We are a start-up delivering parcels on a business park and in the streets beside it. Drones bring parcels in, and people collect them at the door. We need an outdoor delivery robot: a self-driving, wheeled carrier with a closed cargo box. The box opens at the top for a drone and at the side for a person.

The first twenty must reach users within a year, and we'll learn from them, so repairs should need only ordinary workshop tools. The robot shares footpaths with people. It must stop for them and for low things lying on the path, and bystanders need a way to stop it. A flat robot must be movable by hand. Recipients must get their parcels even when the power fails.

| Need | Target or limit |
|---|---|
| Volume | 20 a year |
| Payload | 150 kg |
| Speed | 5 km/h |
| Running time per charge | 5 h |
| Empty mass | 250 kg at most |
| Length | 1,850 mm at most |
| Width, closed, driving straight | 950 mm at most |
| Width and height, top open | 1,100 and 1,350 mm at most |
| Clear cargo space | at least 800 x 400 x 300 mm |
| Drone parcel | 5 kg, 350 mm square, falling 1 m |
| Width that catches a parcel | at least 850 mm |
| Time to open the top | 10 s at most |
| Turning radius, at the robot's middle | 2.0 m at most |
| Slope, driving and parked | 1 in 10, fully laden |
| Stop from full speed, level and dry | within 1 m |
| Ground clearance, worst case | at least 80 mm |
| Weather | -15 to 45 °C; cargo and electrics IP44 |
| Cost | €30,000 a robot; €15,000 for all tooling |

---

**Loads, and where the box can go**

I size for 200 kg empty and 150 kg of cargo. That puts 350 x 9.81 / 4 = 858 N on each wheel. A 1 in 10 slope asks for 342 N, and rolling resistance at 2% adds 69 N, so the robot needs about 410 N to climb.

A low box between the axles would be easy to load. But 800 mm of cargo plus two 500 mm wheels is already 1,800 mm, which leaves 50 mm for walls, tyre clearance and bumpers. So the box stands on a deck above the wheels. The battery, the heaviest single unit at 26 kg, lies low between the axles. The wheelbase is 800 mm and the track 720 mm.

The frame is S235 square tube, 40 x 40 x 2, welded in a jig. Castings would need patterns, and the tooling money is small. At 2 g the whole laden weight spread over the wheelbase gives 6,870 N x 0.8 m / 8 = 687 N m. Four rails with 3,540 mm³ each carry that at 49 MPa, even without help from the posts.

**Driving and turning**

Skid steering would save the steering gear. To turn on the spot it must drag four tyres sideways: 4 x 0.8 x 858 N x 0.4 m / 0.36 m is about 3,050 N of drive, seven times the climbing force. I steer the front wheels with a rack and drive the rear ones.

One 1 kW motor drives a bought transaxle with a differential. That takes one motor, one drive and one brake, where wheel motors would double all three. Its stages give 60/17 x 49/14 x 48/12 = 49.4:1. The rated 135 N m at the differential makes 540 N at the tyres, against the 410 N needed. At 5 km/h the wheels turn at 53 rpm and the motor at about 2,620, below its 3,000. The spring-applied brake holds 6 N m x 49.4 = 296 N m, or 1,190 N at the tyres.

Turning a standing front tyre takes about 0.8 x 858 N x 46 mm = 32 N m. At full lock the two steering levers are about 38 and 69 mm, so the wheels together ask for about 1,300 N of the rack. The servo gives 1,550 N. The rack moves 27 mm each way, which turns the inner wheel by about 29 degrees and the outer one by 23.

Each wheel hangs on two equal wishbones with 25 mm of travel each way. All four corners share their suspension pieces; at the rear the tie rod is fixed to the frame as a toe link. The wishbones are laser-cut S355 and the uprights milled 6061, because 160 and 80 a year don't pay for casting patterns. Stainless pins, 12 mm thick, are clamped in sleeves that are reamed in line after welding, so wear stays in the plastic bushes. Telescopic half shafts with 10 mm of plunge each way take up the welded frame's errors.

**A roof that catches**

One lid hinged at the side would stand over 1,500 mm high when open. Two leaves hinged at their outer edges would fit, but they turn their undersides up, and a parcel would catch on the lips and ribs. I carry each leaf on a four-bar linkage instead. It moves outward and tilts 22 degrees with its outer face up, where only low screw heads stand. The open leaves are 972 mm across their outer edges. The narrowest gap below is 423 mm, between the two cross shafts.

A 24 V screw actuator turns each shaft through an 80 mm lever. When shut, the effective lever is 48 mm, so 500 N gives 24 N m. Lifting a leaf of about 2.4 kg takes some 4 N m, and the rest is for snow and sticking seals. The stroke used is 121 mm, and at 16 mm/s the roof opens in 7.6 s. Five stainless fingers under each open leaf pass a parcel's blow to the box frame, past the actuator. The seals round the opening and in the seam are safety edges, so a trapped hand sends the leaves open again.

The box is a welded frame of 25 mm aluminium tube with 2 mm sheet walls. I put its mass at 30 kg. In steel of the same gauge it would gain over 50 kg and take the robot past 250. Two doors on the left open by electric latches. Each latch also has a key and a Bowden cable that work without power. How recipients come by the key is a question to you.

**Skin without expensive tools**

Injection tools for panels this size would swallow the tooling budget, and hand-laid glass fibre costs labour on every robot. I vacuum form 3 mm ASA and trim it on a router. Nose and tail are alike, and so are both sides, so four forming tools make all eight large mouldings. Seams over the axles let the panels leave their tools. Small shapes such as the scanner pods are printed.

**Seeing low things, and stopping**

A laser scanner at each end looks in one plane about 550 mm up, so it misses anything lower. Two radars behind each black bumper insert, turned 20 degrees outward, watch the ground and the corners. Whether they tell a low thing from the ground isn't shown, and must be tested before release. A contact strip stands 20 mm ahead of each end for creeping. A safety relay opens the contactor and sets the brake. One stop button is in the rear wall, one in the right-hand wall and one in the front wall. The front and rear ones sit 100 mm from the door-side corners, within reach from the doors too. A keyed knob releases the brake for pushing, and a switch on the brake then bars driving. Pushing takes 69 N on the level, plus the geared motor's drag, still to be measured.

**Wiring, building and mending**

The pack holds 51.2 V x 50 Ah = 2,560 Wh. At 400 W, five hours take 2,000 Wh. The drives, computer and converters are sealed one by one and sit on a shelf over the battery. Cables are tied to bars between the posts, and the box is fed through one opening in the deck.

The frame is welded, reamed and coated first. Then come the traction and steering units, the corners, the electronics and the end shells. The box is built on a bench, bolted down with six M8 bolts, and only then gets its walls. The battery slides in from the left, and the side panels and wheels go on last. To change the battery, the left panel and its bracket come off, while the box and wheels stay on. The whole shelf comes out only with the left wheels off. Hex keys, spanners, a screwdriver, circlip pliers, a drill, a riveter and a press do for most repairs.

**Against the brief**

The differential lock and front parking brake that I ask for under slope aren't in the model that follows yet. They hold up the release, and so do the measurements under stopping.

- Volume: not shown. Beyond the four forming tools, no piece I make needs a mould, but build hours and delivery times have to be worked out.
- Payload: frame and drive are sized for 150 kg; to be proved by a load test.
- Speed: met; about 5.6 km/h is available. Down anything steeper than 1 in 30 the robot has to keep to 3 km/h, for the sake of stopping.
- Running time: not shown at -15 °C, where the pack gives less. New and warm it lasts 6.4 h at 400 W, but five hours take 78% of it. The 400 W has to be tallied and the cold pack tested, then heated or enlarged if it falls short.
- Mass: to be weighed. My tally of the pieces comes nearer 225 kg than 200, still under 250. The climb then takes 440 N of 540, and the rack 1,390 N of 1,550.
- Length: met, 1,652 mm over the contact strips.
- Closed width: met, 858 mm over the side cameras. At full lock the tyres stand out to about 1,000 mm.
- Open size: met, 972 mm wide and 1,201 mm high; the leaves pass through about 1,213 mm on their way.
- Cargo space: met, 880 x 450 mm of pad with 338 mm above it.
- Drone parcel: the size is met at 423 mm only within about 13 degrees of square. Turned further, a parcel may lodge on the shafts, so the drone must align it. The fall onto 50 mm of foam is to be tested. So is sliding: 22 degrees only beats a friction of 0.40.
- Catching width: met, about 960 mm over the leaves' upper edges.
- Opening time: met, 7.6 s.
- Turning radius: met, about 1.75 m.
- Slope: met for driving, given a grip of 0.3 at both rear tyres; missed for parking. The brake acts through the differential, so one rear wheel on ice would let a parked robot roll. The transaxle therefore needs a differential lock that a spring closes with the brake and the brake's knob frees. One dry tyre would then have to hold the laden robot. Parked nose down, it carries about 740 N and has to give 342 N along the slope and 342 x 0.36 / 0.8 = 154 N against slewing, 375 N together, which takes a grip of 0.51. That is slightly more than the 0.5 I count on under stopping, so a front parking brake has to be worked out too, and the hold tested on a dry slope. How the lock and its release fit between the rails has still to be worked out.
- Stopping: to be tested. With a grip of 0.5 and the laden centre of mass some 0.55 m up, braking leaves about 1,280 N on the rear tyres. They then brake with 640 N, and I expect 0.53 m, plus 0.28 m of reaction. Only the rear wheels brake, so wet leaves will lengthen it. That distance has to be measured too, fully laden and down a 1 in 10 slope. There the slope takes 342 N of the 640 N, and even a dry stop from full speed would need 1.13 m plus the reaction. So the computer has to keep to 3 km/h down anything steeper than 1 in 30, a rule its control notes still lack, which makes it 0.41 m plus 0.17 m, and the scanners' and radars' fields have to be set to the longest stop measured. Below a grip of 0.23 no speed is low enough on a 1 in 10 slope, so I have to ask you to close steep slopes to the robot while ice, snow or wet leaves lie on them; your answer isn't in yet.
- Ground clearance: missed on worn tyres. There are 91 mm under the pan's rivets at full bump, but the tyres may squash by nearly 10 mm more, which leaves little over 80, and worn tread takes some 5 mm of that. The bump stops have to come in 5 mm sooner, and the clearance be tested.
- Weather: to be tested, both temperature and IP44.
- Cost: not costed; the bought units and the tools have to be priced before release. One drive motor, shared corners, laser-cut sheet and four forming tools serve it.

Some weak spots stay open. The laden robot meets its bump stops at about 1.6 g, and sooner with less travel, so it needs stiffer springs. I estimate only 3 mm between steering arm and wishbone at full lock and bump, to be checked on the first frame. A leaf is driven from one end, so 100 N under its edge may lift the far corner about 8 mm, off its seal; the shaft must be made stiffer. The door side has no stop button of its own, and with a door open one has to reach over it, 1 m up, to the button round the corner. A fourth button has to find a place there.

design.py (build123d, millimetres) builds the pieces and their assembly, and ends with product, the parts list, where each made piece names the folder of its shop programs. Its other words: bodies: what moves as one, the first standing still; joins: how the copies of a body hold; joints: a tree, each at 0 in the pose drawn; stops: copies that meet at the end of a range; loops: pins that close a linkage; couples: gears, screws, belts and cables; rolls: how it runs on the floor; springs: their two ends; cables: drawn only; order: each copy with the way it comes from, and how far; show: about six seconds of the product at work; along: threaded on before the wire is fixed; slings: cloth or cord fast to two bodies; carries: the load of its use; yearly: how many are made in a year; spec: the ratings, loads, sizes and flows of such a product; drives: what moves each axis; tools: tool points with their payload. Part 1 of 5:

FILE: design.py
"""Outdoor delivery robot: a four-wheeled base under a formed shell, and a cargo box with two doors and two roof leaves. The nose points to -x."""

import math
from functools import cache

from build123d import *


# Wheels
TYRE_D, TYRE_W, RIM_D, BEAD_D, RIM_W = 500, 130, 336, 304, 120
WHEELBASE, TRACK = 800, 720
AXLE_X, AXLE_Z, WHEEL_Y = WHEELBASE / 2, TYRE_D / 2, TRACK / 2
WHEEL_PCD, SPIGOT_D, DISC_T, SPOKE_LEAD = 100, 54, 14, 10
WHEEL_TURNS = (135, 0, 340, 20)

# Chassis of square tube
TUBE, TUBE_WALL = 40, 2
RAIL_Y, LOW_Z, DECK_Z, DECK_T = 110, 140, 567, 3
TOP_Z, FLOOR_Z = DECK_Z - TUBE / 2, LOW_Z + TUBE / 2
RAIL_IN, RAIL_OUT = RAIL_Y - TUBE / 2, RAIL_Y + TUBE / 2
POST_X, BUMPER_X, BUMPER_W, BEARER_X, BEARER_W = 110, 650, 380, 548, 590
BOX_BOLT_Y, BRACKET_T, ANGLE_T, TOE_T = 240, 3, 5, 12
LOOM_Z, LOOM_TIES = 400, range(-70, 71, 20)
PAN_RIVETS = [(x, y) for x in (-590, -200, 200, 590) for y in (-RAIL_Y, RAIL_Y)]
NOSE_SHELF_Z, NOSE_BEAM_L = 440, 170
WELD_NUTS = {5: (10, 4, 7), 6: (11, 5, 8)}  # DIN 929: across flats, height, hole for the collar
STAY_T, STAY_Z, STAY_ROOT, BOSS_AT, BOSS = 5, 546, 40, (27, 317), (40, 36)  # a stay over each wheel carries a boss of the shell on both sides of the seam
SILL_LUG_Z, SILL_BLOCK, SILL_SCREW_AT = 137, (70, 28), (695, 22)
CAP, TRAY_RIB = (38, 6), (36, 12, 5)  # a tapped cap on each outrigger takes the head of a side bracket
CAP_FACE = BEARER_W / 2 + CAP[1]
DECK_NUT_D, DECK_NUT_L, DECK_NUT_THREAD, DECK_NUT_DRILL = 16, TUBE + 3, 22, 27

# Suspension and steering, from the middle of an axle with y outward
KING_Y, ARM_Z, ARM_T, TRAVEL = 290, 75, 8, 25
ARM_L = KING_Y - RAIL_Y
PIVOT_D, PIVOT_TUBE_D, PIVOT_TUBE_L, PIVOT_BORE, PIVOT_SEAT, PIVOT_SEAT_L = 12, 22, 171.4, 13, 14, 12
SLEEVE_D, SLEEVE_L, SLEEVE_GAP, SLEEVE_BORE, SET_SCREW_IN = 22, 56, 174, 12.03, 6  # mandrels through the sleeves hold the posts for welding, and their spacers set the gap
PIVOT_GROOVE_AT, PIVOT_GROOVE, PIVOT_GROOVE_W, PIVOT_END = SLEEVE_GAP / 2 + SLEEVE_L + 0.6, 11.5, 1.1, 4
JOINT_D, CLEVIS_H, CLEVIS_GAP, DAMPER_Y, SEAT_AT = 32, 24, 30, 235, 34
SPRING_OD, SPRING_WIRE, SPRING_COILS, SPRING_PRELOAD, COLLAR_THREAD = 54, 7.5, 7, 19, 38
UPRIGHT_W, UPRIGHT_H, UPRIGHT_IN, UPRIGHT_WEB, UPRIGHT_OUT, UPRIGHT_GAP, UPRIGHT_R = 76, 106, 272, 325, 372, 62, 6
BEARING_Y, BEARING_D, BEARING_BORE, BEARING_W, SHOULDER_D = 335, 55, 30, 32, 48
BEARING_SEAT, HUB_SEAT, CLIP_GROOVE_D, CLIP_GROOVE_W = BEARING_D - 0.04, BEARING_BORE + 0.015, 58, 2.15  # P7 in aluminium and m5 for a 30 x 55 wheel bearing
HUB_FACE, HUB_FLANGE_D, HUB_FLANGE_T, HUB_NECK_D, SPIGOT_L, HUB_WELL_D, HUB_WELL_Y, DRIVE_HEX = 387, 118, 12, 38, 10, 34, 383, 18
HUB_START, HUB_SPIGOT = BEARING_Y + 0.5, SPIGOT_D - 0.1
STUB_D, STUB_T, STUB_END, STUB_PIN, STUB_THREAD, STUB_DRILL = 40, 8, 380, DRIVE_HEX - 0.2, 26, 31
TIE_X, TIE_IN, TIE_OUT, TIE_Z, RACK_END, RACK_TRAVEL, PINION_R = 65, 116, 266, 38, 102, 27, 12
TOE_TIE_X = 95  # a cross tie joins the two toe brackets and their posts, and takes the push and pull of the toe links
ARM_HIP, ARM_WAIST, ARM_WAIST_R = (46, 82), (28, 115), 20  # the wishbone narrows between these corners, so that the steering arm and its nut pass at full lock and full bump
ARM_SCREWS, ARM_THREAD, ARM_DRILL = [(x, y) for x in (-20, 20) for y in (334, 358)], 15, 19
RACK_SCREWS = [(y, z) for y in (-45, 45) for z in (-43, -13)]
SERVO_SCREWS = [(x, y) for x in (-24, 24) for y in (-24, 24)]
PINION_X, SERVO_Z, RACK_PLATE_T = -21.2, 34, 5

# Transaxle, from the middle of the rear axle: (wheel radius, pinion radius) of each stage from the differential back
STAGES, TRAIN_RISE = ((60, 17), (49, 14), (48, 12)), 10
CASE_W, FOOT_T, BRAKE_L, BRAKE_LEVER, RELEASE_SWITCH_X = 72, 12, 43, (100, -30), 74
MOTOR_PILOT, SERVO_PILOT, BRAKE_PILOT, PILOT_L, PILOT_PLAY = 95, 50, 60, 2.5, 0.04  # each unit is centred in a recess
SHAFT_HEX, SHAFT_SLEEVE_END, SHAFT_PLUNGE = 19, 235, 10
FOOT_SCREWS = [(x, y) for x in (-55, 55) for y in (-58, 58)]
MOTOR_SCREWS = [(x, z) for x in (-45, 45) for z in (-45, 45)]
BRAKE_SCREWS = [(45 * math.cos(a), 45 * math.sin(a)) for a in map(math.radians, range(TRAIN_RISE, 360, 120))]

# Battery and electronics
BATTERY, TRAY_W, TRAY_END = (180, 580, 170), 230, 405
BATTERY_SOCKETS = [(8, 116), (-40, 116), (52, 116)]  # plus, minus and charge, on the end behind the hatch
BATTERY_SCREWS, BATTERY_FOOT_T, BATTERY_HANDLE_UP = [(x, y) for x in (-102, 102) for y in (-230, 230)], 10, (146, 164)
MAIN_FUSE, MAIN_FUSE_UP, FUSE_SCREW_XS, FUSE_SOCKET_XS = (84, 40, 36), 58, (-49, 49), (32, -32)  # on the same end; in and out
SIDE_FOOT_SCREWS = [(-65, 388), (65, 388)]
SWITCH_Y, SWITCH_SCREWS = 366, [(-50, 338), (50, 338)]
SWITCH_SPOTS = [(-36, 264), (38, 268), (38, 218), (-36, 214)]  # (x, z) of the isolator, the charge socket, the brake's release knob and the branch fuse
SHELF_Z, SHELF_T, SHELF_L = 339, 4, 590
SHELF_SCREWS = [(x, y) for x in (-246, 246) for y in (-60, 60)]
UNITS = {  # middle on the shelf, and size
    "Computer": ((0, -160), (170, 200, 62)), "Router": ((55, 15), (66, 76, 28)), "Satellite receiver": ((55, 116), (60, 60, 26)),
    "Safety relay": ((-50, 120), (130, 46, 60)), "Converter 24 V": ((-46, 225), (74, 96, 38)), "Converter 12 V": ((46, 225), (74, 96, 38)),
    "Traction drive": ((177, -45), (100, 180, 56)), "Contactor": ((177, 110), (56, 56, 62)),
    "Steering drive": ((-177, -78), (90, 124, 40)), "Brake resistor": ((-205, 82), (60, 130, 40)),
}
BOARD, BOARD_T, BOARD_AT, STANDOFF = (100, 80), 1.6, (-48, 15), 8
BOARD_HOLES = [(x, y) for x in (-45, 45) for y in (-35, 35)]
BOARD_PLUGS, PLUG_H = [(-42, 0), (42, 0), *((x, -33) for x in (-30, -10, 10, 30)), (-16, 33), (16, 33)], 11  # bus in and out, four switched outputs, two motor bridges
BOARD_CASE, CASE_FLOOR, CASE_WALL, CASE_LID, SOCKET_OUT, SOCKET_IN = (124, 104, 42), 2, 2.5, 3, 5, 6
LID_SCREWS = [(x, y) for x in (-55, 55) for y in (-45, 45)]
RADAR, RADAR_PLATE, RADAR_Y, RADAR_TURN = (48, 50, 24), (70, 58, 4), 155, 20  # two on each bumper beam look through the black insert, each turned toward its corner
RADAR_SCREWS, RADAR_SOCKET_XS = [(-29, 0), (29, 0)], (-11, 11)

# Shell: a quarter of its skin, station by station from the middle of the side to the middle of the nose
SKIN = [
    # sill            belly             belt              crease            gutter            deck edge         under the deck
    [(0, 418, 90), (0, 418, 230), (0, 418, 338), (0, 418, 452), (0, 394, 480), (0, 322, 564), (0, 250, 572)],
    [(-70, 418, 90), (-70, 418, 230), (-70, 418, 338), (-70, 418, 452), (-70, 394, 480), (-70, 322, 564), (-70, 250, 572)],
    [(-130, 418, 90), (-130, 418, 230), (-130, 418, 338), (-130, 418, 452), (-130, 394, 480), (-130, 322, 564), (-130, 250, 572)],
    [(-180, 418, 90), (-180, 418, 230), (-180, 418, 338), (-180, 418, 462), (-180, 382, 494), (-180, 322, 564), (-180, 250, 572)],
    [(-245, 418, 90), (-245, 418, 230), (-245, 418, 338), (-245, 418, 522), (-245, 352, 529), (-245, 322, 564), (-245, 250, 572)],
    [(-320, 418, 90), (-320, 418, 230), (-320, 418, 338), (-320, 418, 553), (-320, 350, 554), (-320, 318, 565), (-320, 250, 572)],
    [(-400, 416, 90), (-400, 417, 230), (-400, 417, 338), (-400, 417, 561), (-400, 365, 563), (-400, 320, 565), (-400, 250, 571)],
    [(-480, 408, 90), (-480, 414, 230), (-480, 414, 338), (-480, 414, 552), (-480, 365, 559), (-480, 320, 563), (-480, 250, 569)],
    [(-545, 400, 90), (-560, 410, 230), (-570, 411, 338), (-570, 411, 515), (-560, 368, 544), (-550, 320, 561), (-535, 250, 567)],
    [(-605, 384, 90), (-650, 406, 230), (-670, 408, 338), (-665, 408, 464), (-630, 363, 522), (-598, 318, 559), (-560, 238, 565)],
    [(-658, 356, 90), (-720, 387, 230), (-746, 401, 338), (-744, 399, 436), (-686, 350, 503), (-616, 308, 558), (-570, 220, 564)],
    [(-676, 298, 90), (-750, 315, 230), (-777, 325, 338), (-775, 320, 446), (-702, 288, 506), (-625, 268, 559), (-574, 195, 564)],
    [(-688, 220, 90), (-770, 228, 230), (-797, 232, 338), (-796, 230, 455), (-714, 208, 509), (-632, 195, 561), (-577, 148, 565)],
    [(-700, 150, 90), (-780, 150, 230), (-806, 150, 338), (-806, 150, 458), (-722, 140, 510), (-638, 132, 562), (-580, 102, 566)],
    [(-704, 100, 90), (-782, 100, 230), (-806, 100, 338), (-806, 100, 458), (-722, 94, 510), (-638, 88, 562), (-580, 68, 566)],
    [(-706, 50, 90), (-783, 50, 230), (-806, 50, 338), (-806, 50, 458), (-722, 47, 510), (-638, 44, 562), (-580, 34, 566)],
    [(-706, 0, 90), (-783, 0, 230), (-806, 0, 338), (-806, 0, 458), (-722, 0, 510), (-638, 0, 562), (-580, 0, 566)],
]
BLENDS, RIBS = (60, 16, 16, 14, 12), 3  # how far each line of the skin is blended; ribs between two stations
(_, SIDE_Y, CREASE_Z), (_, EDGE_Y, EDGE_Z), NOSE_X = SKIN[0][3], SKIN[0][5], -SKIN[-1][2][0]
SHOULDER = math.degrees(math.atan2(EDGE_Z - CREASE_Z, SIDE_Y - EDGE_Y))
HOOD_SLOPE = math.degrees(math.atan2(SKIN[-1][5][2] - SKIN[-1][3][2], SKIN[-1][5][0] - SKIN[-1][3][0]))
WALL, BOND, SEAT, SILL_Z, ARCH_R, SEAM, SHELL_IN, TRIM_R = 3, 0.15, 0.1, 128, 296, 1, 310, 8
LINER_R, LINER_IN, LINER_ARC, LINER_TAPER = ARCH_R - BOND, 338, 113.3, ((352, 128), (371, 180), (393, 250), (406, 335), (409, 440))
LINER_START = math.degrees(math.asin(SEAM / LINER_R))
DECK_L, DECK_W, SKIRT_TOP, SKIRT_FOOT, SKIRT_L, SKIRT_UP, SKIRT_BOND = 1200, 638, 500, 364, 64, 4, 0.3
DECK_WINDOW, DECK_WINDOW_PITCH = (430, 130), (500, 200)  # under the box, between the rails
HOOD_EDGE = [(-601, 306), (-618, 303), (-764, 236), (-783, 130)]
HOOD_HOLE = [(-380, SHELL_IN), (-590, SHELL_IN), (-612, 288), (-752, 224), (-770, 124)]
INSERT_HOLE, INSERT_LAP = [(320, 100), (239, 345)], 12
STRIP_Z, STRIP_H, STRIP_L, STRIP_PROUD, STRIP_LEAD_Y = 333, 20, 456, 20, 140  # the bumper switch along the top of the black insert, foremost of all
SCANNER_X, SCANNER_D, SCANNER_H, POD_Z, POD_R, POD_NOSE, POD_NOSE_R, POD_LUG_T = -720, 96, 55, 523, 57, 30, 40, 8
POD_LUGS, HOOD_SCREW, SCANNER_SCREWS = [(-15, -70), (-15, 70)], (-684, 80), [(-28, -20), (-28, 20), (28, -20), (28, 20)]
ANTENNA_X, CAMERA_Z, CAMERA_D, LAMP_Z, LAMP_H, LAMP_IN, LAMP_LEAD = -610, 420, 44, 367, 9, 290, (-781, 302)
BEZEL_D, BEZEL_H = 58, 4
NOSE_SCREWS, NOSE_SLEEVE_D, NOSE_SLEEVE_RIM = [(-80, 368), (80, 368)], 8, 0.8
PLATE_T, PLATE_W, PLATE_Z, PLATE_UP = 1.5, 134, 352, 66
PLATE_SCREWS, PLATE_SCREW_UP = [(-50, 367), (50, 367)], 46
HATCH_W, HATCH_Z, HATCH_SCREWS, WINDOW = 190, (SILL_Z + 1, 335), [(-81, 320), (81, 320)], (136, 190, 300)

# Cargo box
BOX_L, BOX_W, BOX_Z, ROOF_Z, BAR, BAR_WALL, PANEL = 1180, 600, DECK_Z + DECK_T, 1035, 25, 2, 2
BAR_X, BAR_Y, SILL, HEADER = BOX_L / 2 - PANEL - BAR / 2, BOX_W / 2 - BAR / 2, BOX_Z + BAR / 2, ROOF_Z - PANEL - BAR / 2
BOX_MID = (SILL + HEADER) / 2
BAR_RIVETS, POST_RIVETS, BACK_RIVETS = (-210, -70, 70, 210), (-110, 0, 110), (-500, -300, -100, 100, 300, 500)
BOX_FLOOR_T, PAD, HARNESS_X, ROOF_ANTENNA_X = 3, (880, 450, 25), 500, 551
FLOOR_DRAINS, DRAIN_D, SCREEN_SLOT = [(x, y) for x in (-452, 452) for y in (-45, 45)], 8, 0.8
EAVE = PANEL + 3  # the roof laps over the back wall and drips clear of it
SEAL_T, SEAL_SHUT = 6, 4  # shut doors and leaves squeeze the soft EPDM foam by a third, which takes 5 kPa
HINGE_X, HINGE_IN, DOOR_GAP, DOOR_D, DOOR_H, DOOR_SWING = 549.5, 10, 1.5, BAR - SEAL_SHUT, 409, 105
STIFFENER_XS, STIFFENER_RIVETS = (122, 301, 480), [(x, z) for x in (-22, 22) for z in (-150, 0, 150)]
DOOR_SKIN, STIFFENER, STRAP_SLOT = 1, (28, 340, 14), ((338, 400), (815, 994))  # the inner skin shuts each door into a box; a stiffener's crown, length and feet
LATCH_X, LATCH_Z, LATCH_CUT, LATCH_TRAVEL, KEY_XS = 47, 937, (36, 88), 9, (-93, 45)
STOP_BAR, STOP_LAP = (2 * BAR_X - BAR - 1, 30, 3), 16
END_BUTTON_Y, NOSE_BUTTON_X, BUTTON_Z = -200, -510, 900  # one stop button in each end wall, by the doors; one in the back wall, by the nose
JAMB_X, JAMB_W, GASKET_L, GASKET_W, UPRIGHT_GASKET_W = 512, 63, 1064, 9, 18  # the gaskets end clear of the doors' heels, which swing inward
STRIKE, STRIKE_STUD_X, STRIKE_STUD_UP, BOLT_W, BOLT_T, BOLT_BITE, BOLT_RAMP = (48, 10, 26), 16, 16, 14, 12, 6, 33
SILL_STOP_H = BAR - BOX_FLOOR_T + STOP_LAP
STOP_FOOT_Z, STOP_HEAD_Z = SILL + BAR / 2 + STOP_LAP, HEADER - BAR / 2 - STOP_LAP
STRAP, STRAP_R, STRAP_STUDS = (350, 20, 1.5), 198, [(PANEL - BOX_W / 2, 975), (BAR + STOP_BAR[2] - BOX_W / 2, 1010)]  # length between its eyes; (y, z) on door and frame

# Roof leaves, as (y, z) on the +y side; the inner top edge is the leaf's origin
LEAF_L, LEAF_W, LEAF_LIP, LEAF_KEEL, KEEL_L, LEAF_TILT = 1010, 282, 12, 45, 900, 22
OPENING, SEAL_OUTSIDE, SEAL_W, SEAL_LEAD_Y = (984, 516), (1016, 576), 9, -80  # the leaves' lips come down on the middle of the seal
SEAL_LEAD_X = (SEAL_OUTSIDE[0] - SEAL_W) / 2
LEAF_OPEN, LEAF_SHUT = Vector(220, 1095), Vector(SEAL_SHUT / 2, ROOF_Z + SEAL_SHUT + LEAF_LIP)
LEAF_PINS, PIVOT_DROPS = (Vector(15, -26), Vector(80, -20)), (120, 100)  # guide link, drive link
FINGER_PITCH, FINGER_Y, FINGER_D, FINGER_LEG, FINGER_R, FINGER_BEND = 220, 90, 10, 26, 35, 62
FINGER_PAD = (24, 11, 6)  # hard, over the frame's bar
LINKAGE_X, LINKAGE_T, LINK_T, SPACER_T, END_THREAD, END_DRILL = 456, 6, 6, 8, 12, 15
SHAFT_D, SHAFT_SEAT, SHAFT_SQUARE, SQUARE_PLAY, SHAFT_HUB_R, SHAFT_THREAD, SHAFT_DRILL = 25, 28, 17, 0.05, 19, 18, 22
LEVER_R, LEVER_ANGLE, ACTUATOR_Y, ACTUATOR_STROKE, OVERTRAVEL, BOX_BOARD_Z = 80, 145, 245, 150, 5, 850
LINK_BUSH_L, LINK_PIN_L, LINK_FLOAT = 9.5, 10, 1  # plates and ribs are welded on spacers; the links at the lever's end locate a leaf, and those at the far end float each way on longer pins
LINK_X = LINKAGE_X + LINKAGE_T + LINK_BUSH_L - LINK_T - 0.8
LEVER_X = LINK_X + LINK_T + SPACER_T
ACTUATOR_X = LEVER_X + LINK_T + 11

X, Y, Z = Vector(1, 0, 0), Vector(0, 1, 0), Vector(0, 0, 1)
CUT = Mode.SUBTRACT
LOW = (Align.CENTER, Align.MIN)


def polar(r, angle):
    return Vector(r * math.cos(math.radians(angle)), r * math.sin(math.radians(angle)))


def heading(v):
    return math.degrees(math.atan2(v.Y, v.X))


def swung(p, axis, angle):
    return axis.position + (p - axis.position).rotate(axis, angle)


def on_leaf(p):
    return LEAF_OPEN + p.rotate(Axis.Z, LEAF_TILT)


def link_pivot(pin, drop):
    """A link turns about a point as far from its pin on the shut leaf as from the one on the open leaf."""
    shut, opened = LEAF_SHUT + pin, on_leaf(pin)
    return (shut + opened) / 2 + polar(drop, heading(opened - shut) - 90)


GUIDE_PIN, DRIVE_PIN = map(on_leaf, LEAF_PINS)
GUIDE_PIVOT, DRIVE_PIVOT = map(link_pivot, LEAF_PINS, PIVOT_DROPS)
DRIVE_ANGLE = heading(DRIVE_PIN - DRIVE_PIVOT)
SWING = heading(LEAF_SHUT + LEAF_PINS[1] - DRIVE_PIVOT) - DRIVE_ANGLE
ACTUATOR_FOOT, ACTUATOR_EYE = Vector(ACTUATOR_Y, BOX_Z + BOX_FLOOR_T + CLEVIS_H), DRIVE_PIVOT + polar(LEVER_R, LEVER_ANGLE)
ACTUATOR_OUT = (ACTUATOR_EYE - ACTUATOR_FOOT).length
STROKE = ACTUATOR_OUT - (DRIVE_PIVOT + polar(LEVER_R, LEVER_ANGLE + SWING) - ACTUATOR_FOOT).length
FINGER_TIP = (on_leaf(Vector(FINGER_Y, -PANEL - FINGER_LEG) + polar(FINGER_R, -FINGER_BEND) - X * FINGER_R).Y - ROOF_Z - FINGER_PAD[2] - polar(FINGER_D / 2, FINGER_BEND - LEAF_TILT).Y) / polar(1, FINGER_BEND - LEAF_TILT).X

ARM_SWING = math.degrees(math.asin(TRAVEL / ARM_L))
DAMPER_TOP, DAMPER_FOOT = Vector(0, RAIL_OUT + CLEVIS_H, TOP_Z - AXLE_Z), Vector(0, DAMPER_Y, ARM_Z + ARM_T / 2 + CLEVIS_H)
DAMPER_L, DAMPER_BUMP, DAMPER_DROOP = ((DAMPER_TOP - swung(DAMPER_FOOT, Axis((0, RAIL_Y, ARM_Z), X), a)).length for a in (0, ARM_SWING, -ARM_SWING))
SPRING_L = DAMPER_L - 2 * SEAT_AT
SHAFTS = [polar(sum(map(sum, STAGES[:k])), TRAIN_RISE) for k in range(len(STAGES) + 1)]  # differential, two layshafts, input
SHAFTS = [Vector(p.X, 0, p.Y) for p in SHAFTS]


# Features that many pieces share
def turned(*profile, axis=Z, mode=Mode.ADD):
    """Revolves an outline of (radius, place along the axis)."""
    revolve(Face(Wire.make_polygon([X * r + axis * h for r, h in profile])), Axis((0, 0, 0), axis), mode=mode)


def rod(d, start, way, mode=Mode.ADD):
    add(Solid.make_cylinder(d / 2, way.length, Plane(start, z_dir=way)), mode=mode)


def bore(d, start, way):
    rod(d, start, way, CUT)


def block(xs, ys, zs, mode=Mode.ADD):
    with Locations(tuple(sum(span) / 2 for span in (xs, ys, zs))):
        Box(*(abs(b - a) for a, b in (xs, ys, zs)), mode=mode)


def both(half):
    return -half, half


def hexagon(flats, start, way, mode=Mode.ADD):
    with BuildSketch(Plane(start, x_dir=X, z_dir=way)) as section:
        RegularPolygon(flats / 2, 6, major_radius=False)
    extrude(section.sketch, way.length, mode=mode)


def holes(d, points):
    with Locations(*points):
        Circle(d / 2, mode=CUT)


def outline(points, radius=0):
    """A face from its corners, counter-clockwise, with the corners rounded."""
    face = Face(Wire.make_polygon([Vector(*p) for p in points]))
    face = face if face.normal_at().Z > 0 else -face
    return face.fillet_2d(radius, face.vertices()) if radius else face


def mirrored(half):
    return [*half, *((x, -y) for x, y in half[::-1])]


def eyes(a, ra, b, rb):
    """The outline round two circles and their common tangents."""
    a, b = Vector(*a), Vector(*b)
    way, open_by = heading(b - a), math.degrees(math.acos((ra - rb) / (b - a).length))
    p, q, r, s = a + polar(ra, way - open_by), b + polar(rb, way - open_by), b + polar(rb, way + open_by), a + polar(ra, way + open_by)
    return Face(Wire([Edge.make_line(p, q), Edge.make_three_point_arc(q, b + polar(rb, way), r), Edge.make_line(r, s), Edge.make_three_point_arc(s, a - polar(ra, way), p)]))


def bend(plane, a, b, angle, t, r=None):
    """Bends the sheet that lies on plane, left of the edge a to b, up by angle. Gives the flange's plane: its origin amid the bend's end, y away from it."""
    a, b, up, r = plane.from_local_coords(a), plane.from_local_coords(b), plane.z_dir, r or t
    along, mid = (b - a).normalized(), (a + b) / 2
    axis = Axis(mid + up * (t + r), -along) if angle > 0 else Axis(mid - up * r, along)
    revolve(Face(Wire.make_polygon([a, b, b + up * t, a + up * t])), axis, abs(angle))
    return Plane(swung(mid, axis, abs(angle)), x_dir=-along, z_dir=up.rotate(axis, abs(angle)))


def tab(width, length, radius):
    """A flange's outline, with its free corners rounded."""
    face = outline([(-width / 2, 0), (width / 2, 0), (width / 2, length), (-width / 2, length)])
    return face.fillet_2d(radius, face.vertices().group_by(Axis.Y)[-1])


def flange(plane, a, b, angle, t, length, radius=2):
    leg = bend(plane, a, b, angle, t)
    extrude(leg * tab(math.dist(a, b), length, radius), t, leg.z_dir)
    return leg


def setback(angle, t, r):
    """From the start of a bend to the sharp corner of its outer faces."""
    return (r + t) * math.tan(math.radians(angle / 2))


def square_tube(length, size=TUBE, wall=TUBE_WALL):
    with BuildSketch(Plane.YZ) as section:
        RectangleRounded(size, size, 1.5 * wall)
        RectangleRounded(size - 2 * wall, size - 2 * wall, 0.5 * wall, mode=CUT)
    extrude(section.sketch, length / 2, both=True)


def make_tube(length, size=TUBE, wall=TUBE_WALL):
    with BuildPart() as tube:
        square_tube(length, size, wall)
    return tube.part


def make_strip(length, width, t):
    with BuildPart() as strip:
        with BuildSketch():
            RectangleRounded(length, width, 1)
        extrude(amount=t)
    return strip.part


# Chassis
def make_lower_rail():
    with BuildPart() as rail:
        square_tube(2 * BUMPER_X - TUBE)
        for x, _ in PAN_RIVETS[::2]:
            bore(4.1, (x, 0, -TUBE / 2), Z * TUBE_WALL)
    return rail.part


def make_upper_rail():
    return make_tube(2 * BEARER_X - TUBE)


def make_post():
    with BuildPart() as post:
        square_tube(DECK_Z - TUBE - FLOOR_Z)
        for z in both(ARM_Z):
            bore(SLEEVE_D, (AXLE_Z + z - (LOW_Z + TOP_Z) / 2, 0, -TUBE / 2), Z * TUBE)
    return post.part


def make_pivot_sleeve():
    """Its inner face lies on z = 0; a set screw in its outer end clamps the pivot pin."""
    with BuildPart() as sleeve:
        turned((SLEEVE_BORE / 2, 0), (SLEEVE_D / 2, 0), (SLEEVE_D / 2, SLEEVE_L), (SLEEVE_BORE / 2, SLEEVE_L))
        bore(5, (0, 0, SLEEVE_L - SET_SCREW_IN), X * SLEEVE_D)
    return sleeve.part


def make_bumper_beam():
    return make_tube(BUMPER_W)


def make_deck_bearer():
    with BuildPart() as bearer:
        square_tube(BEARER_W)
        for x in both(BOX_BOLT_Y):
            bore(DECK_NUT_D, (x, 0, TUBE / 2), -Z * TUBE)
    return bearer.part


def make_outrigger():
    middle = (BEARER_W / 2 + RAIL_OUT) / 2
    with BuildPart() as outrigger:
        square_tube(BEARER_W / 2 - RAIL_OUT)
        bore(DECK_NUT_D, (BOX_BOLT_Y - middle, 0, TUBE / 2), -Z * TUBE)
    return outrigger.part


def make_outrigger_cap():
    size, t = CAP
    with BuildPart() as cap:
        with BuildSketch():
            RectangleRounded(size, size, 2)
            holes(6, [(0, 0)])
        extrude(amount=t)
    return cap.part


def make_deck_nut():
    """Welded through both walls of its tube, flush on top: a box bolt clamps floor and deck on its face."""
    with BuildPart() as nut:
        rod(DECK_NUT_D, (0, 0, 0), -Z * DECK_NUT_L)
        bore(8, (0, 0, 0), -Z * DECK_NUT_THREAD)
        bore(6.8, (0, 0, 0), -Z * DECK_NUT_DRILL)
    return nut.part


def make_radar_plate():
    """Stands on the bumper beam; the radar lies on its face at z = 0."""
    width, high, t = RADAR_PLATE
    with BuildPart() as plate:
        with BuildSketch():
            with Locations((0, RADAR[1] / 2 - high)):
                add(tab(width, high, 5))
            holes(4, RADAR_SCREWS)
        extrude(amount=-t)
    return plate.part


def make_fender_stay():
    """From the deck bearer to the seam over the axle, which lies at x = 0."""
    (x, y), (length, width), root = BOSS_AT, BOSS, AXLE_X - BEARER_X + TUBE / 2
    with BuildPart() as stay:
        with BuildSketch():
            add(outline([(root, BEARER_W / 2 - STAY_ROOT), (x + length / 2, y - width / 2), (x + length / 2, y + width / 2), (-x - length / 2, y + width / 2), (root, BEARER_W / 2)], 2))
            holes(7, [(-x, y), (x, y)])  # the shell grows in the sun
        extrude(amount=STAY_T / 2, both=True)
    return stay.part


def make_sill_lug():
    """Stands out from the bumper beam along y."""
    reach, half = SILL_SCREW_AT[0] - BUMPER_X - TUBE / 2, SILL_SCREW_AT[1]
    with BuildPart() as lug:
        with BuildSketch():
            add(tab(SILL_BLOCK[0], reach + 14, 8))
            holes(7, [(x, reach) for x in both(half)])
        extrude(amount=STAY_T)
    return lug.part


def make_cross_tie():
    return make_tube(2 * RAIL_IN)


def make_nose_beam():
    return make_tube(NOSE_BEAM_L)


def make_shelf_angle():
    with BuildPart() as angle:
        with BuildSketch(Plane.YZ):
            add(outline([(0, 0), (TUBE, 0), (TUBE, ANGLE_T), (ANGLE_T, ANGLE_T), (ANGLE_T, TUBE), (0, TUBE)]))
        extrude(amount=RAIL_IN + 8, both=True)
        for x, y in SHELF_SCREWS[2:]:
            bore(5, (y, AXLE_X - POST_X - TUBE / 2 - x, 0), Z * ANGLE_T)
    return angle.part


def make_loom_bar():
    """The harness is tied to it between two posts."""
    with BuildPart() as bar:
        with BuildSketch():
            Rectangle(20, 2 * RAIL_IN)
            holes(6, [(0, y) for y in LOOM_TIES])
        extrude(amount=BRACKET_T)
    return bar.part


def make_rack_plate():
    with BuildPart() as plate:
        with BuildSketch():
            with Locations((0, -26)):
                Rectangle(2 * RAIL_IN, 64)
            holes(9, RACK_SCREWS)
        extrude(amount=RACK_PLATE_T)
    return plate.part


def make_axle_plate():
    with BuildPart() as plate:
        with BuildSketch():
            Rectangle(160, 2 * RAIL_IN)
            holes(8, FOOT_SCREWS)
            holes(60, [(0, 0)])  # under the drain plug
        extrude(amount=ARM_T)
    return plate.part


def make_toe_bracket():
    with BuildPart() as bracket:
        with BuildSketch():
            with Locations((0, TIE_X - POST_X + TUBE / 2)):
                add(tab(40, POST_X - TUBE / 2 - TIE_X + 20, 12))
            holes(12, [(0, 0)])
        extrude(amount=TOE_T)
    return bracket.part


def make_clevis():
    t, w = BRACKET_T, 26
    with BuildPart() as clevis:
        with BuildSketch():
            Rectangle(CLEVIS_GAP - 2 * t, w)
        extrude(amount=t)
        for s in (1, -1):
            flange(Plane.XY, (s * (CLEVIS_GAP / 2 - t), -s * w / 2), (s * (CLEVIS_GAP / 2 - t), s * w / 2), 90, t, CLEVIS_H - 2 * t + 12, 11)
        bore(8.2, (-CLEVIS_GAP, 0, CLEVIS_H), X * 2 * CLEVIS_GAP)
    return clevis.part


def make_nose_bracket():
    t, front = BRACKET_T, -NOSE_X + WALL + SEAT + 2 * BRACKET_T
    with BuildPart() as bracket:
        with BuildSketch(Plane.XY.offset(NOSE_SHELF_Z - t)) as shelf:
            add(outline(mirrored([(-565, RAIL_Y + 8), (-740, RAIL_Y + 8), (front + 15, 95), (front, 95)])))
            holes(WELD_NUTS[5][2], [(SCANNER_X + x, y) for x, y in POD_LUGS])
            holes(30, [(SCANNER_X, 0)])
            holes(12, [(ANTENNA_X, 0)])
        extrude(amount=t)
        flange(shelf.workplanes[0], (front, 95), (front, -95), -90, t, 75, 8)
        for d, y, z in [(16, 0, CAMERA_Z), *((WELD_NUTS[5][2], y, z) for y, z in NOSE_SCREWS)]:
            bore(d, (front, y, z), -X * 2 * t)
    return bracket.part


def tray_screws():
    return [*SWITCH_SCREWS, *mirrored(SIDE_FOOT_SCREWS)]


def make_battery_tray():
    t, half, end = BRACKET_T, TRAY_W / 2 - BRACKET_T, BATTERY[1] / 2
    with BuildPart() as tray:
        with BuildSketch():
            quarter = [(half, end), (half, end + 20), (95, end + 40), (95, TRAY_END)]
            add(outline([*quarter[1:], *((-x, y) for x, y in quarter[:0:-1]), *((-x, -y) for x, y in quarter[1:]), *((x, -y) for x, y in quarter[:0:-1])]))
            holes(WELD_NUTS[6][2], tray_screws())
            holes(6.6, BATTERY_SCREWS)
            holes(40, [(x, y) for x in both(50) for y in both(220)])  # drains
            RectangleRounded(150, 2 * RAIL_IN - 30, 15, mode=CUT)
        extrude(amount=t)
        for s in (1, -1):
            flange(Plane.XY, (s * half, -s * end), (s * half, s * end), 90, t, 20, 6)
    return tray.part


def make_tray_rib():
    """Under the tray, from the rail to the side bracket's foot; y points down."""
    (root, tip, t), length = TRAY_RIB, TRAY_END - RAIL_OUT - 5
    with BuildPart() as rib:
        with BuildSketch():
            add(outline([(0, 0), (length, 0), (length, tip), (0, root)], 2))
        extrude(amount=t / 2, both=True)
    return rib.part


def make_belly_pan():
    with BuildPart() as pan:
        with BuildSketch():
            RectangleRounded(2 * BUMPER_X - TUBE - 10, 2 * RAIL_OUT, 10)
            holes(4.2, PAN_RIVETS)
            holes(60, [(x, 0) for x in both(AXLE_X)])  # drains
        extrude(amount=PANEL)
    return pan.part


def make_side_bracket():
    """With the side panel off, its three screws lie open, and the battery slides out past its place."""
    t, face, foot = BRACKET_T, SIDE_Y - WALL - SEAT, FLOOR_Z + BRACKET_T
    rise = CREASE_Z - setback(90 - SHOULDER, WALL + SEAT, 0) - setback(90 - SHOULDER, t, 40) - foot - 2 * t
    with BuildPart() as bracket:
        with BuildSketch(Plane.XY.offset(foot)) as base:
            with Locations((0, face - 2 * t - 35)):
                Rectangle(HATCH_W - 4, 35, align=LOW)
            holes(6.6, SIDE_FOOT_SCREWS)
        extrude(amount=t)
        wall = bend(base.workplanes[0], (HATCH_W / 2 - 2, face - 2 * t), (2 - HATCH_W / 2, face - 2 * t), 90, t)
        with BuildSketch(wall):
            half = [(HATCH_W / 2 - 2, 0), (HATCH_W / 2 - 2, HATCH_Z[1] - foot), (PLATE_W / 2, PLATE_Z + 20 - foot), (PLATE_W / 2, rise)]
            add(outline([*half, *((-x, y) for x, y in half[::-1])]))
            with Locations((0, WINDOW[1] - wall.origin.Z)):
                RectangleRounded(WINDOW[0], WINDOW[2] - WINDOW[1], TRIM_R, align=LOW, mode=CUT)
        extrude(amount=t)
        top = bend(wall, (PLATE_W / 2, rise), (-PLATE_W / 2, rise), 90 - SHOULDER, t, 40)
        slope = (DECK_Z - TUBE - top.origin.Z) / polar(1, SHOULDER).Y - setback(SHOULDER, t, t)
        with BuildSketch(top):
            half = [(PLATE_W / 2, 0), (PLATE_W / 2, 46), (TUBE, slope - 15), (TUBE, slope)]
            add(outline([*half, *((-x, y) for x, y in half[::-1])]))
        extrude(amount=t)
        head = bend(top, (TUBE, slope), (-TUBE, slope), SHOULDER, t)
        reach = head.origin.Y - CAP_FACE - 2 * t
        with BuildSketch(head):
            Rectangle(2 * TUBE, reach, align=LOW)
        extrude(amount=t)
        flange(head, (TUBE, reach), (-TUBE, reach), -90, t, 29, 8)  # against the outrigger's cap
        with BuildSketch(Plane.XZ.offset(-CAP_FACE)):
            with Locations((0, TOP_Z)):
                SlotOverall(10, 6.6, rotation=90)  # takes up the welded frame's height
        extrude(amount=-t, mode=CUT)
        for at, out in side_screws():
            bore(WELD_NUTS[5][2], at, -out * 10)
        bore(16, (0, face, CAMERA_Z), -Y * t)
    return bracket.part


def make_switch_plate():
    t = BRACKET_T
    with BuildPart() as plate:
        with BuildSketch():
            with Locations((0, SWITCH_Y - 2 * t - 36)):
                Rectangle(140, 36, align=LOW)
            holes(6.6, SWITCH_SCREWS)
        extrude(amount=t)
        flange(Plane.XY, (70, SWITCH_Y - 2 * t), (-70, SWITCH_Y - 2 * t), 90, t, 125, 8)
        for x, z in SWITCH_SPOTS:
            bore(22.3, (x, SWITCH_Y, z - FLOOR_Z - t), -Y * t)
    return plate.part


def unit_screws(name):
    (x, y), (length, width, _) = UNITS[name]
    return [(x + dx, y + dy) for dx in (both(length / 2 - 12) if length >= 100 else (0,)) for dy in both(width / 2 + 7)]


def make_shelf():
    with BuildPart() as shelf:
        with BuildSketch():
            quarter = [(262, 165), (120, 165), (120, SHELF_L / 2)]
            add(outline(mirrored([*quarter, *((-x, y) for x, y in quarter[::-1])]), 10))
            holes(5.5, SHELF_SCREWS)
            holes(4, [p for name in UNITS for p in unit_screws(name)])
            holes(3, [(BOARD_AT[0] + x, BOARD_AT[1] + y) for x, y in BOARD_HOLES])
        extrude(amount=SHELF_T)
    return shelf.part


# Suspension
def make_pivot_tube():
    half = PIVOT_TUBE_L / 2
    with BuildPart() as tube:
        end = [(PIVOT_BORE / 2, half - PIVOT_SEAT_L), (PIVOT_SEAT / 2, half - PIVOT_SEAT_L), (PIVOT_SEAT / 2, half - 0.5), (PIVOT_SEAT / 2 + 0.5, half), (PIVOT_TUBE_D / 2, half)]
        turned(*end, *((r, -z) for r, z in end[::-1]))
    return tube.part


def make_pivot_pin():
    r, at = PIVOT_D / 2, PIVOT_GROOVE_AT
    with BuildPart() as pin:
        end = [(r, at), (PIVOT_GROOVE / 2, at), (PIVOT_GROOVE / 2, at + PIVOT_GROOVE_W), (r, at + PIVOT_GROOVE_W), (r, at + PIVOT_END - 1), (r - 1, at + PIVOT_END), (0, at + PIVOT_END)]
        turned(*end, *((r, -z) for r, z in end[::-1]))
    return pin.part


def make_wishbone():
    with BuildPart() as arm:
        with BuildSketch():
            half = [(62, PIVOT_TUBE_D / 2), (62, 22), ARM_HIP, ARM_WAIST, (26, ARM_L)]
            add(outline([*half, *((-x, y) for x, y in half[::-1])]))
            fillet(vertices().group_by(Axis.Y)[-2], ARM_WAIST_R)
            with Locations((0, ARM_L)):
                Circle(26)
            add(outline([(-36, 30), (36, 30), (22, 80), (-22, 80)], 8), mode=CUT)
            holes(JOINT_D, [(0, ARM_L)])
        extrude(amount=ARM_T / 2, both=True)
    return arm.part


def make_upright():
    with BuildPart() as upright:
        with BuildSketch(Plane.XZ.offset(-UPRIGHT_OUT)):
            RectangleRounded(UPRIGHT_W, UPRIGHT_H, UPRIGHT_R)
        extrude(amount=UPRIGHT_OUT - UPRIGHT_IN)
        block(both(UPRIGHT_W), (UPRIGHT_IN, UPRIGHT_WEB), both(UPRIGHT_GAP / 2), CUT)
        seat, clip = BEARING_SEAT / 2, BEARING_Y + BEARING_W
        turned((0, UPRIGHT_WEB), (SHOULDER_D / 2, UPRIGHT_WEB), (SHOULDER_D / 2, BEARING_Y), (seat, BEARING_Y), (seat, clip), (CLIP_GROOVE_D / 2, clip), (CLIP_GROOVE_D / 2, clip + CLIP_GROOVE_W),
               (seat, clip + CLIP_GROOVE_W), (seat, UPRIGHT_OUT - 0.6), (seat + 0.6, UPRIGHT_OUT), (0, UPRIGHT_OUT), axis=Y, mode=CUT)
        bore(12, (0, KING_Y, -UPRIGHT_H / 2), Z * UPRIGHT_H)
        for x, y in ARM_SCREWS:
            bore(8, (x, y, UPRIGHT_H / 2), -Z * ARM_THREAD)
            bore(6.8, (x, y, UPRIGHT_H / 2), -Z * ARM_DRILL)
    return upright.part


def make_steering_arm():
    (x, near), (_, far) = ARM_SCREWS[2:]
    with BuildPart() as arm:
        with BuildSketch():
            with Locations((0, (near + far) / 2)):
                RectangleRounded(2 * x + 26, far - near + 26, 12)
            add(eyes((x + 4, near + 4), 18, (TIE_X, TIE_OUT), 15))
            holes(8.5, ARM_SCREWS)
            holes(10.1, [(TIE_X, TIE_OUT)])
        extrude(amount=ARM_T / 2, both=True)
    return arm.part


def make_hub():
    start, back, end = HUB_START, HUB_FACE - HUB_FLANGE_T, HUB_FACE + SPIGOT_L
    with BuildPart() as hub:
        turned((0, start), (HUB_SEAT / 2 - 1, start), (HUB_SEAT / 2, start + 1), (HUB_SEAT / 2, BEARING_Y + BEARING_W), (HUB_NECK_D / 2, BEARING_Y + BEARING_W), (HUB_NECK_D / 2, back),
               (HUB_FLANGE_D / 2, back), (HUB_FLANGE_D / 2, HUB_FACE), (HUB_SPIGOT / 2, HUB_FACE), (HUB_SPIGOT / 2, end - 1), (HUB_SPIGOT / 2 - 1, end), (HUB_WELL_D / 2, end), (HUB_WELL_D / 2, HUB_WELL_Y), (0, HUB_WELL_Y))
        hexagon(DRIVE_HEX, (0, 0, start), Z * (end - start), CUT)
        for a in range(0, 360, 90):
            bore(12, polar(WHEEL_PCD / 2, a) + Z * back, Z * HUB_FLANGE_T)  # M12 x 1.5 on the 100 mm wheel circle
    return hub.part


def make_hub_stub():
    r = STUB_PIN / 2
    with BuildPart() as stub:
        turned((0, BEARING_Y - STUB_T), (STUB_D / 2, BEARING_Y - STUB_T), (STUB_D / 2, BEARING_Y), (r, BEARING_Y), (r, STUB_END - 1), (r - 1, STUB_END), (0, STUB_END))
        bore(10, (0, 0, STUB_END), -Z * STUB_THREAD)
        bore(8.5, (0, 0, STUB_END), -Z * STUB_DRILL)
    return stub.part


def make_spring():
    with BuildPart() as spring:
        turned((SPRING_OD / 2 - SPRING_WIRE, 0), (SPRING_OD / 2, 0), (SPRING_OD / 2, SPRING_L), (SPRING_OD / 2 - SPRING_WIRE, SPRING_L))
    return spring.part


def make_damper_body():
    """Hangs from its eye along -z; the piston's stroke is the suspension's."""
    low, r = SEAT_AT + 50, COLLAR_THREAD / 2
    with BuildPart() as body:
        turned((0, -8), (8, -8), (8, -19), (r - 1, -22), (r, -23), (r, -50), (14, -54), (14, -135), (0, -135))
        rod(22, (0.2 - CLEVIS_GAP / 2, 0, 0), X * (CLEVIS_GAP - 0.4))
        bore(8.1, (-CLEVIS_GAP, 0, 0), X * 2 * CLEVIS_GAP)
        bore(22, (0, 0, DAMPER_L - DAMPER_BUMP - low), -Z * (10 + DAMPER_DROOP - DAMPER_BUMP))
        bore(10.1, (0, 0, -low), -Z * 60)
    return body.part


def make_damper_rod():
    low, seat, spigot = SEAT_AT + 50, SEAT_AT - DAMPER_L, COLLAR_THREAD / 2
    with BuildPart() as piston:
        turned((0, -low), (10.95, -low), (10.95, -low - 10), (5, -low - 10), (5, seat + 4), (spigot, seat + 4), (spigot, seat), (28, seat), (28, seat - 4), (12, seat - 7), (8, seat - 12), (8, 8 - DAMPER_L), (0, 8 - DAMPER_L))
        rod(22, (0.2 - CLEVIS_GAP / 2, 0, -DAMPER_L), X * (CLEVIS_GAP - 0.4))
        bore(8.1, (-CLEVIS_GAP, 0, -DAMPER_L), X * 2 * CLEVIS_GAP)
    return piston.part


def make_spring_collar():
    with BuildPart() as collar:
        with BuildSketch():
            Circle(29)
            Circle(COLLAR_THREAD / 2, mode=CUT)
            with PolarLocations(29, 6):
                Rectangle(5, 6, mode=CUT)  # for the hook spanner
        extrude(amount=8)
    return collar.part


def make_ball_joint_housing():
    r = JOINT_D / 2 + 0.03
    with BuildPart() as housing:
        turned((9.5, -8), (r, -8), (19, -7), (19, -ARM_T / 2), (r, -ARM_T / 2), (r, 10), (r - 3, 13), (0, 13), (0, -5), (7.5, -5))
        Sphere(10.05, mode=CUT)
    return housing.part


def make_ball_joint_stud():
    face = UPRIGHT_H / 2 - ARM_Z
    with BuildPart() as stud:
        Sphere(10)
        rod(11, (0, 0, 0), Z * face)
        hexagon(17, (0, 0, face), Z * 7)
        rod(12, (0, 0, face), -Z * 18)
    return stud.part


def make_tie_rod_socket():
    face = RACK_END - TIE_IN
    with BuildPart() as socket:
        turned((0, face - 12), (6, face - 12), (6, face), (13, face), (13, 4), (11, 7), (8.5, 7), (6.5, 4), (0, 4), axis=Y)
        hexagon(24, (0, face, 0), Y * 8)
        Sphere(9.05, mode=CUT)
    return socket.part


def make_tie_rod():
    with BuildPart() as tie:
        Sphere(9)
        turned((0, 0), (4.5, 0), (4.5, 16), (6, 22), (6, TIE_OUT - TIE_IN - 26), (0, TIE_OUT - TIE_IN - 26), axis=Y)
        hexagon(13, (0, 50, 0), Y * 12)
    return tie.part


def make_tie_rod_end():
    with BuildPart() as end:
        turned((0, -10), (9, -10), (12, -6), (12, 6), (8, 6), (6, 3), (0, 3))
        turned((0, -48), (9, -48), (9, -22), (6, -14), (6, -9), (0, -9), axis=Y)
        bore(12, (0, -48, 0), Y * 26)
        Sphere(8.05, mode=CUT)
    return end.part


def make_tie_rod_stud():
    face = UPRIGHT_H / 2 - TIE_Z
    with BuildPart() as stud:
        Sphere(8)
        rod(8, (0, 0, 0), Z * face)
        hexagon(14, (0, 0, face), -Z * 4)
        rod(10, (0, 0, face), Z * 22)
    return stud.part


# Steering unit, about the middle of the rack
def rack_section(d):
    with BuildSketch(Plane.XZ) as section:
        Circle(d / 2)
        with Locations((2 - d / 2, 0)):
            Rectangle(d, d, align=(Align.MAX, Align.CENTER), mode=CUT)  # the toothed face
    return section.sketch


def make_rack_housing():
    back, half = POST_X - TUBE / 2 - TIE_X, RACK_END - RACK_TRAVEL
    with BuildPart() as housing:
        rod(36, (0, -half, 0), Y * 2 * half)
        rod(44, (PINION_X, 0, -22), Z * 46)
        block((PINION_X - 30, PINION_X + 30), both(30), (SERVO_Z - 12, SERVO_Z))
        block((8, back), both(58), (-54, 2))
        extrude(rack_section(22.1), half, both=True, mode=CUT)
        bore(2 * PINION_R + 0.2, (PINION_X, 0, -16), Z * 42)
        bore(18, (PINION_X, 0, 0), Z * SERVO_Z)
        bore(SERVO_PILOT + PILOT_PLAY, (PINION_X, 0, SERVO_Z), -Z * (PILOT_L + 0.5))
        for y, z in RACK_SCREWS:
            bore(8, (back, y, z), -X * 13)
        for x, y in SERVO_SCREWS:
            bore(5, (PINION_X + x, y, SERVO_Z), -Z * 12)
    return housing.part


def make_rack_bar():
    with BuildPart() as bar:
        extrude(rack_section(22), RACK_END, both=True)
        for s in (1, -1):
            bore(12, (0, s * RACK_END, 0), -Y * s * 16)
    return bar.part


def key(d, start, way, mode=Mode.ADD):
    """The parallel key of a shaft, or its keyway."""
    with BuildSketch(Plane(start, x_dir=X, z_dir=way)) as section:
        Rectangle(0.32 * d, 0.62 * d, align=LOW)
    extrude(section.sketch, way.length, mode=mode)


def keyed_bore(d, start, way):
    bore(d + 0.04, start, way)
    key(d + 0.04, start, way, CUT)


def make_rack_pinion():
    with BuildPart() as pinion:
        rod(2 * PINION_R, (0, 0, -15.9), Z * 41.8)
        keyed_bore(14, (0, 0, 2), Z * 24)
    return pinion.part


def make_servo_case():
    with BuildPart() as case:
        with BuildSketch():
            RectangleRounded(60, 60, 4)  # 60 mm servo flange
            holes(5.5, SERVO_SCREWS)
        extrude(amount=8)
        turned((0, 8), (27, 8), (27, 66), (25, 66), (25, 70), (28, 70), (28, 150), (24, 150), (24, 172), (0, 172))
        rod(SERVO_PILOT, (0, 0, 0), -Z * PILOT_L)
        bore(14.1, (0, 0, -PILOT_L), Z * (12 + PILOT_L))
        bore(40, (0, 0, 12), Z * 20)
        block((20, 38), both(14), (125, 148))
    return case.part


def make_servo_shaft():
    with BuildPart() as shaft:
        turned((0, -30), (7, -30), (7, 12.1), (19.9, 12.1), (19.9, 31.9), (0, 31.9))
        key(14, (0, 0, -29), Z * 19)
    return shaft.part

# Transaxle, motor and brake, with their shafts along y
def make_transaxle_case():
    half, foot, top = CASE_W / 2, FLOOR_Z - AXLE_Z, SHAFTS[3]
    flat = [(p.X, p.Z) for p in SHAFTS]
    with BuildPart() as case:
        with BuildSketch(Plane.XZ):
            add(eyes(flat[0], 70, flat[2], 60))
            with Locations(flat[3]):
                RectangleRounded(110, 110, 8)
        extrude(amount=half, both=True)
        turned((0, -52), (26, -52), (42, -half), (42, half), (26, 52), (0, 52), axis=Y)
        block(both(70), both(70), (foot, foot + FOOT_T))
        block(both(45), both(half), (foot, -50))
        with BuildSketch(Plane.XZ):
            add(eyes(flat[0], 64, flat[1], 53))
            add(eyes(flat[1], 30, flat[3], 20))
        extrude(amount=half - 5, both=True, mode=CUT)
        bore(102, SHAFTS[2] - Y * 9, -Y * 14)
        bore(24.1, (0, -52, 0), Y * 104)
        for p in SHAFTS[1:3]:
            bore(16.1, p + Y * (2 - half), Y * (CASE_W - 4))
        bore(14.1, top, -Y * half)
        bore(30.1, top, Y * half)
        for pilot, side in ((MOTOR_PILOT, Y), (BRAKE_PILOT, -Y)):
            bore(pilot + PILOT_PLAY, top + side * half, -side * (PILOT_L + 0.5))
        for x, y in FOOT_SCREWS:
            bore(9, (x, y, foot), Z * FOOT_T)
        for x, z in MOTOR_SCREWS:
            bore(8, top + (x, half, z), -Y * 16)
        for x, z in BRAKE_SCREWS:
            bore(5, top + (x, -half, z), Y * 12)
        rod(10, SHAFTS[1] + Z * 62, Z * 16)  # breather
    return case.part


def make_differential():
    r = STAGES[0][0] - 0.1
    with BuildPart() as cage:
        turned((12.05, -30.8), (26, -30.8), (26, -8), (r, -8), (r, 12), (26, 12), (26, 30.8), (12.05, 30.8), (12.05, 22), (21, 22), (21, -22), (12.05, -22), axis=Y)
    return cage.part


def make_transaxle_output():
    with BuildPart() as output:
        turned((0, 1), (12, 1), (20.9, 13), (20.9, 21.9), (12, 21.9), (12, 58), (0, 58), axis=Y)
        hexagon(DRIVE_HEX + 0.03, (0, 58, 0), Y * 24)
    return output.part


def make_layshaft(wheel, wheel_ys, pinion, pinion_ys):
    with BuildPart() as shaft:
        rod(16, (0, 2.1 - CASE_W / 2, 0), Y * (CASE_W - 4.2))
        for r, (a, b) in ((wheel, wheel_ys), (pinion, pinion_ys)):
            rod(2 * r - 0.2, (0, a, 0), Y * (b - a))
    return shaft.part


def make_slow_layshaft():
    return make_layshaft(STAGES[1][0], (14, 28), STAGES[0][1], (-8, 12))


def make_fast_layshaft():
    return make_layshaft(STAGES[2][0], (-22, -10), STAGES[1][1], (14, 28))


def make_transaxle_input():
    half, r = CASE_W / 2, STAGES[2][1] - 0.1
    with BuildPart() as shaft:
        turned((0, -half - 21), (7, -half - 21), (7, 5.1 - half), (r, 5.1 - half), (r, 12), (17, 12), (17, half - 5.1), (15, half - 5.1), (15, half - 1), (0, half - 1), axis=Y)
        key(14, (0, -half - 2, 0), -Y * 18)
        keyed_bore(19, (0, 12.5, 0), Y * half)
    return shaft.part


def make_motor_stator():
    with BuildPart() as stator:
        with BuildSketch(Plane.XZ):
            RectangleRounded(110, 110, 8)
            holes(9, MOTOR_SCREWS)
        extrude(amount=-10)
        turned((0, 10), (52, 10), (52, 165), (34, 170), (34, 195), (0, 195), axis=Y)
        turned((16, 0), (MOTOR_PILOT / 2, 0), (MOTOR_PILOT / 2, 0.5 - PILOT_L), (MOTOR_PILOT / 2 - 0.5, -PILOT_L), (16, -PILOT_L), axis=Y)
        bore(19.1, (0, 0, 0), Y * 180)
        bore(61, (0, 20, 0), Y * 130)
        block(both(22), (105, 160), (48, 70))  # terminal box
    return stator.part


def make_motor_rotor():
    with BuildPart() as rotor:
        turned((0, -23), (9.5, -23), (9.5, 20.2), (30, 20.2), (30, 149.8), (9.5, 149.8), (9.5, 178), (0, 178), axis=Y)
        key(19, (0, -22, 0), Y * 20)
    return rotor.part


def make_brake_body():
    """Shut at its back; a Bowden cable, which bears on the bracket, pulls the release lever."""
    (reach, y), pilot = BRAKE_LEVER, BRAKE_PILOT / 2
    with BuildPart() as brake:
        turned((14, PILOT_L), (pilot - 0.5, PILOT_L), (pilot, PILOT_L - 0.5), (pilot, 0), (52, 0), (52, -BRAKE_L), (0, -BRAKE_L), (0, -24), (14, -24), (14, -14), (38.5, -14), (38.5, -6), (14, -6), axis=Y)
        block((50, reach + 8), (y - 2, y + 2), (-22, -6))  # release lever, drawn at rest
        block((46, reach + 8), (-5, -2), (-22, -6))
        rod(3, (reach, y, -14), Y * (-y - 4))
        for x, z in BRAKE_SCREWS:
            bore(5.5, (x, 0, z), -Y * BRAKE_L)
    return brake.part


def make_release_switch():
    """On the brake's bracket: the lever presses its plunger before the disc is free."""
    x, y = RELEASE_SWITCH_X, BRAKE_LEVER[1]
    with BuildPart() as switch:
        block((x - 14, x + 14), (-5, -21), (-19, -9))
        rod(4, (x + 6, -21, -14), Y * (y + 24))
    return switch.part


def make_brake_disc():
    with BuildPart() as disc:
        turned((0, -1.5), (13, -1.5), (13, -6.1), (38, -6.1), (38, -13.9), (13, -13.9), (13, -21), (0, -21), axis=Y)
        keyed_bore(14, (0, 0, 0), -Y * 22)
    return disc.part
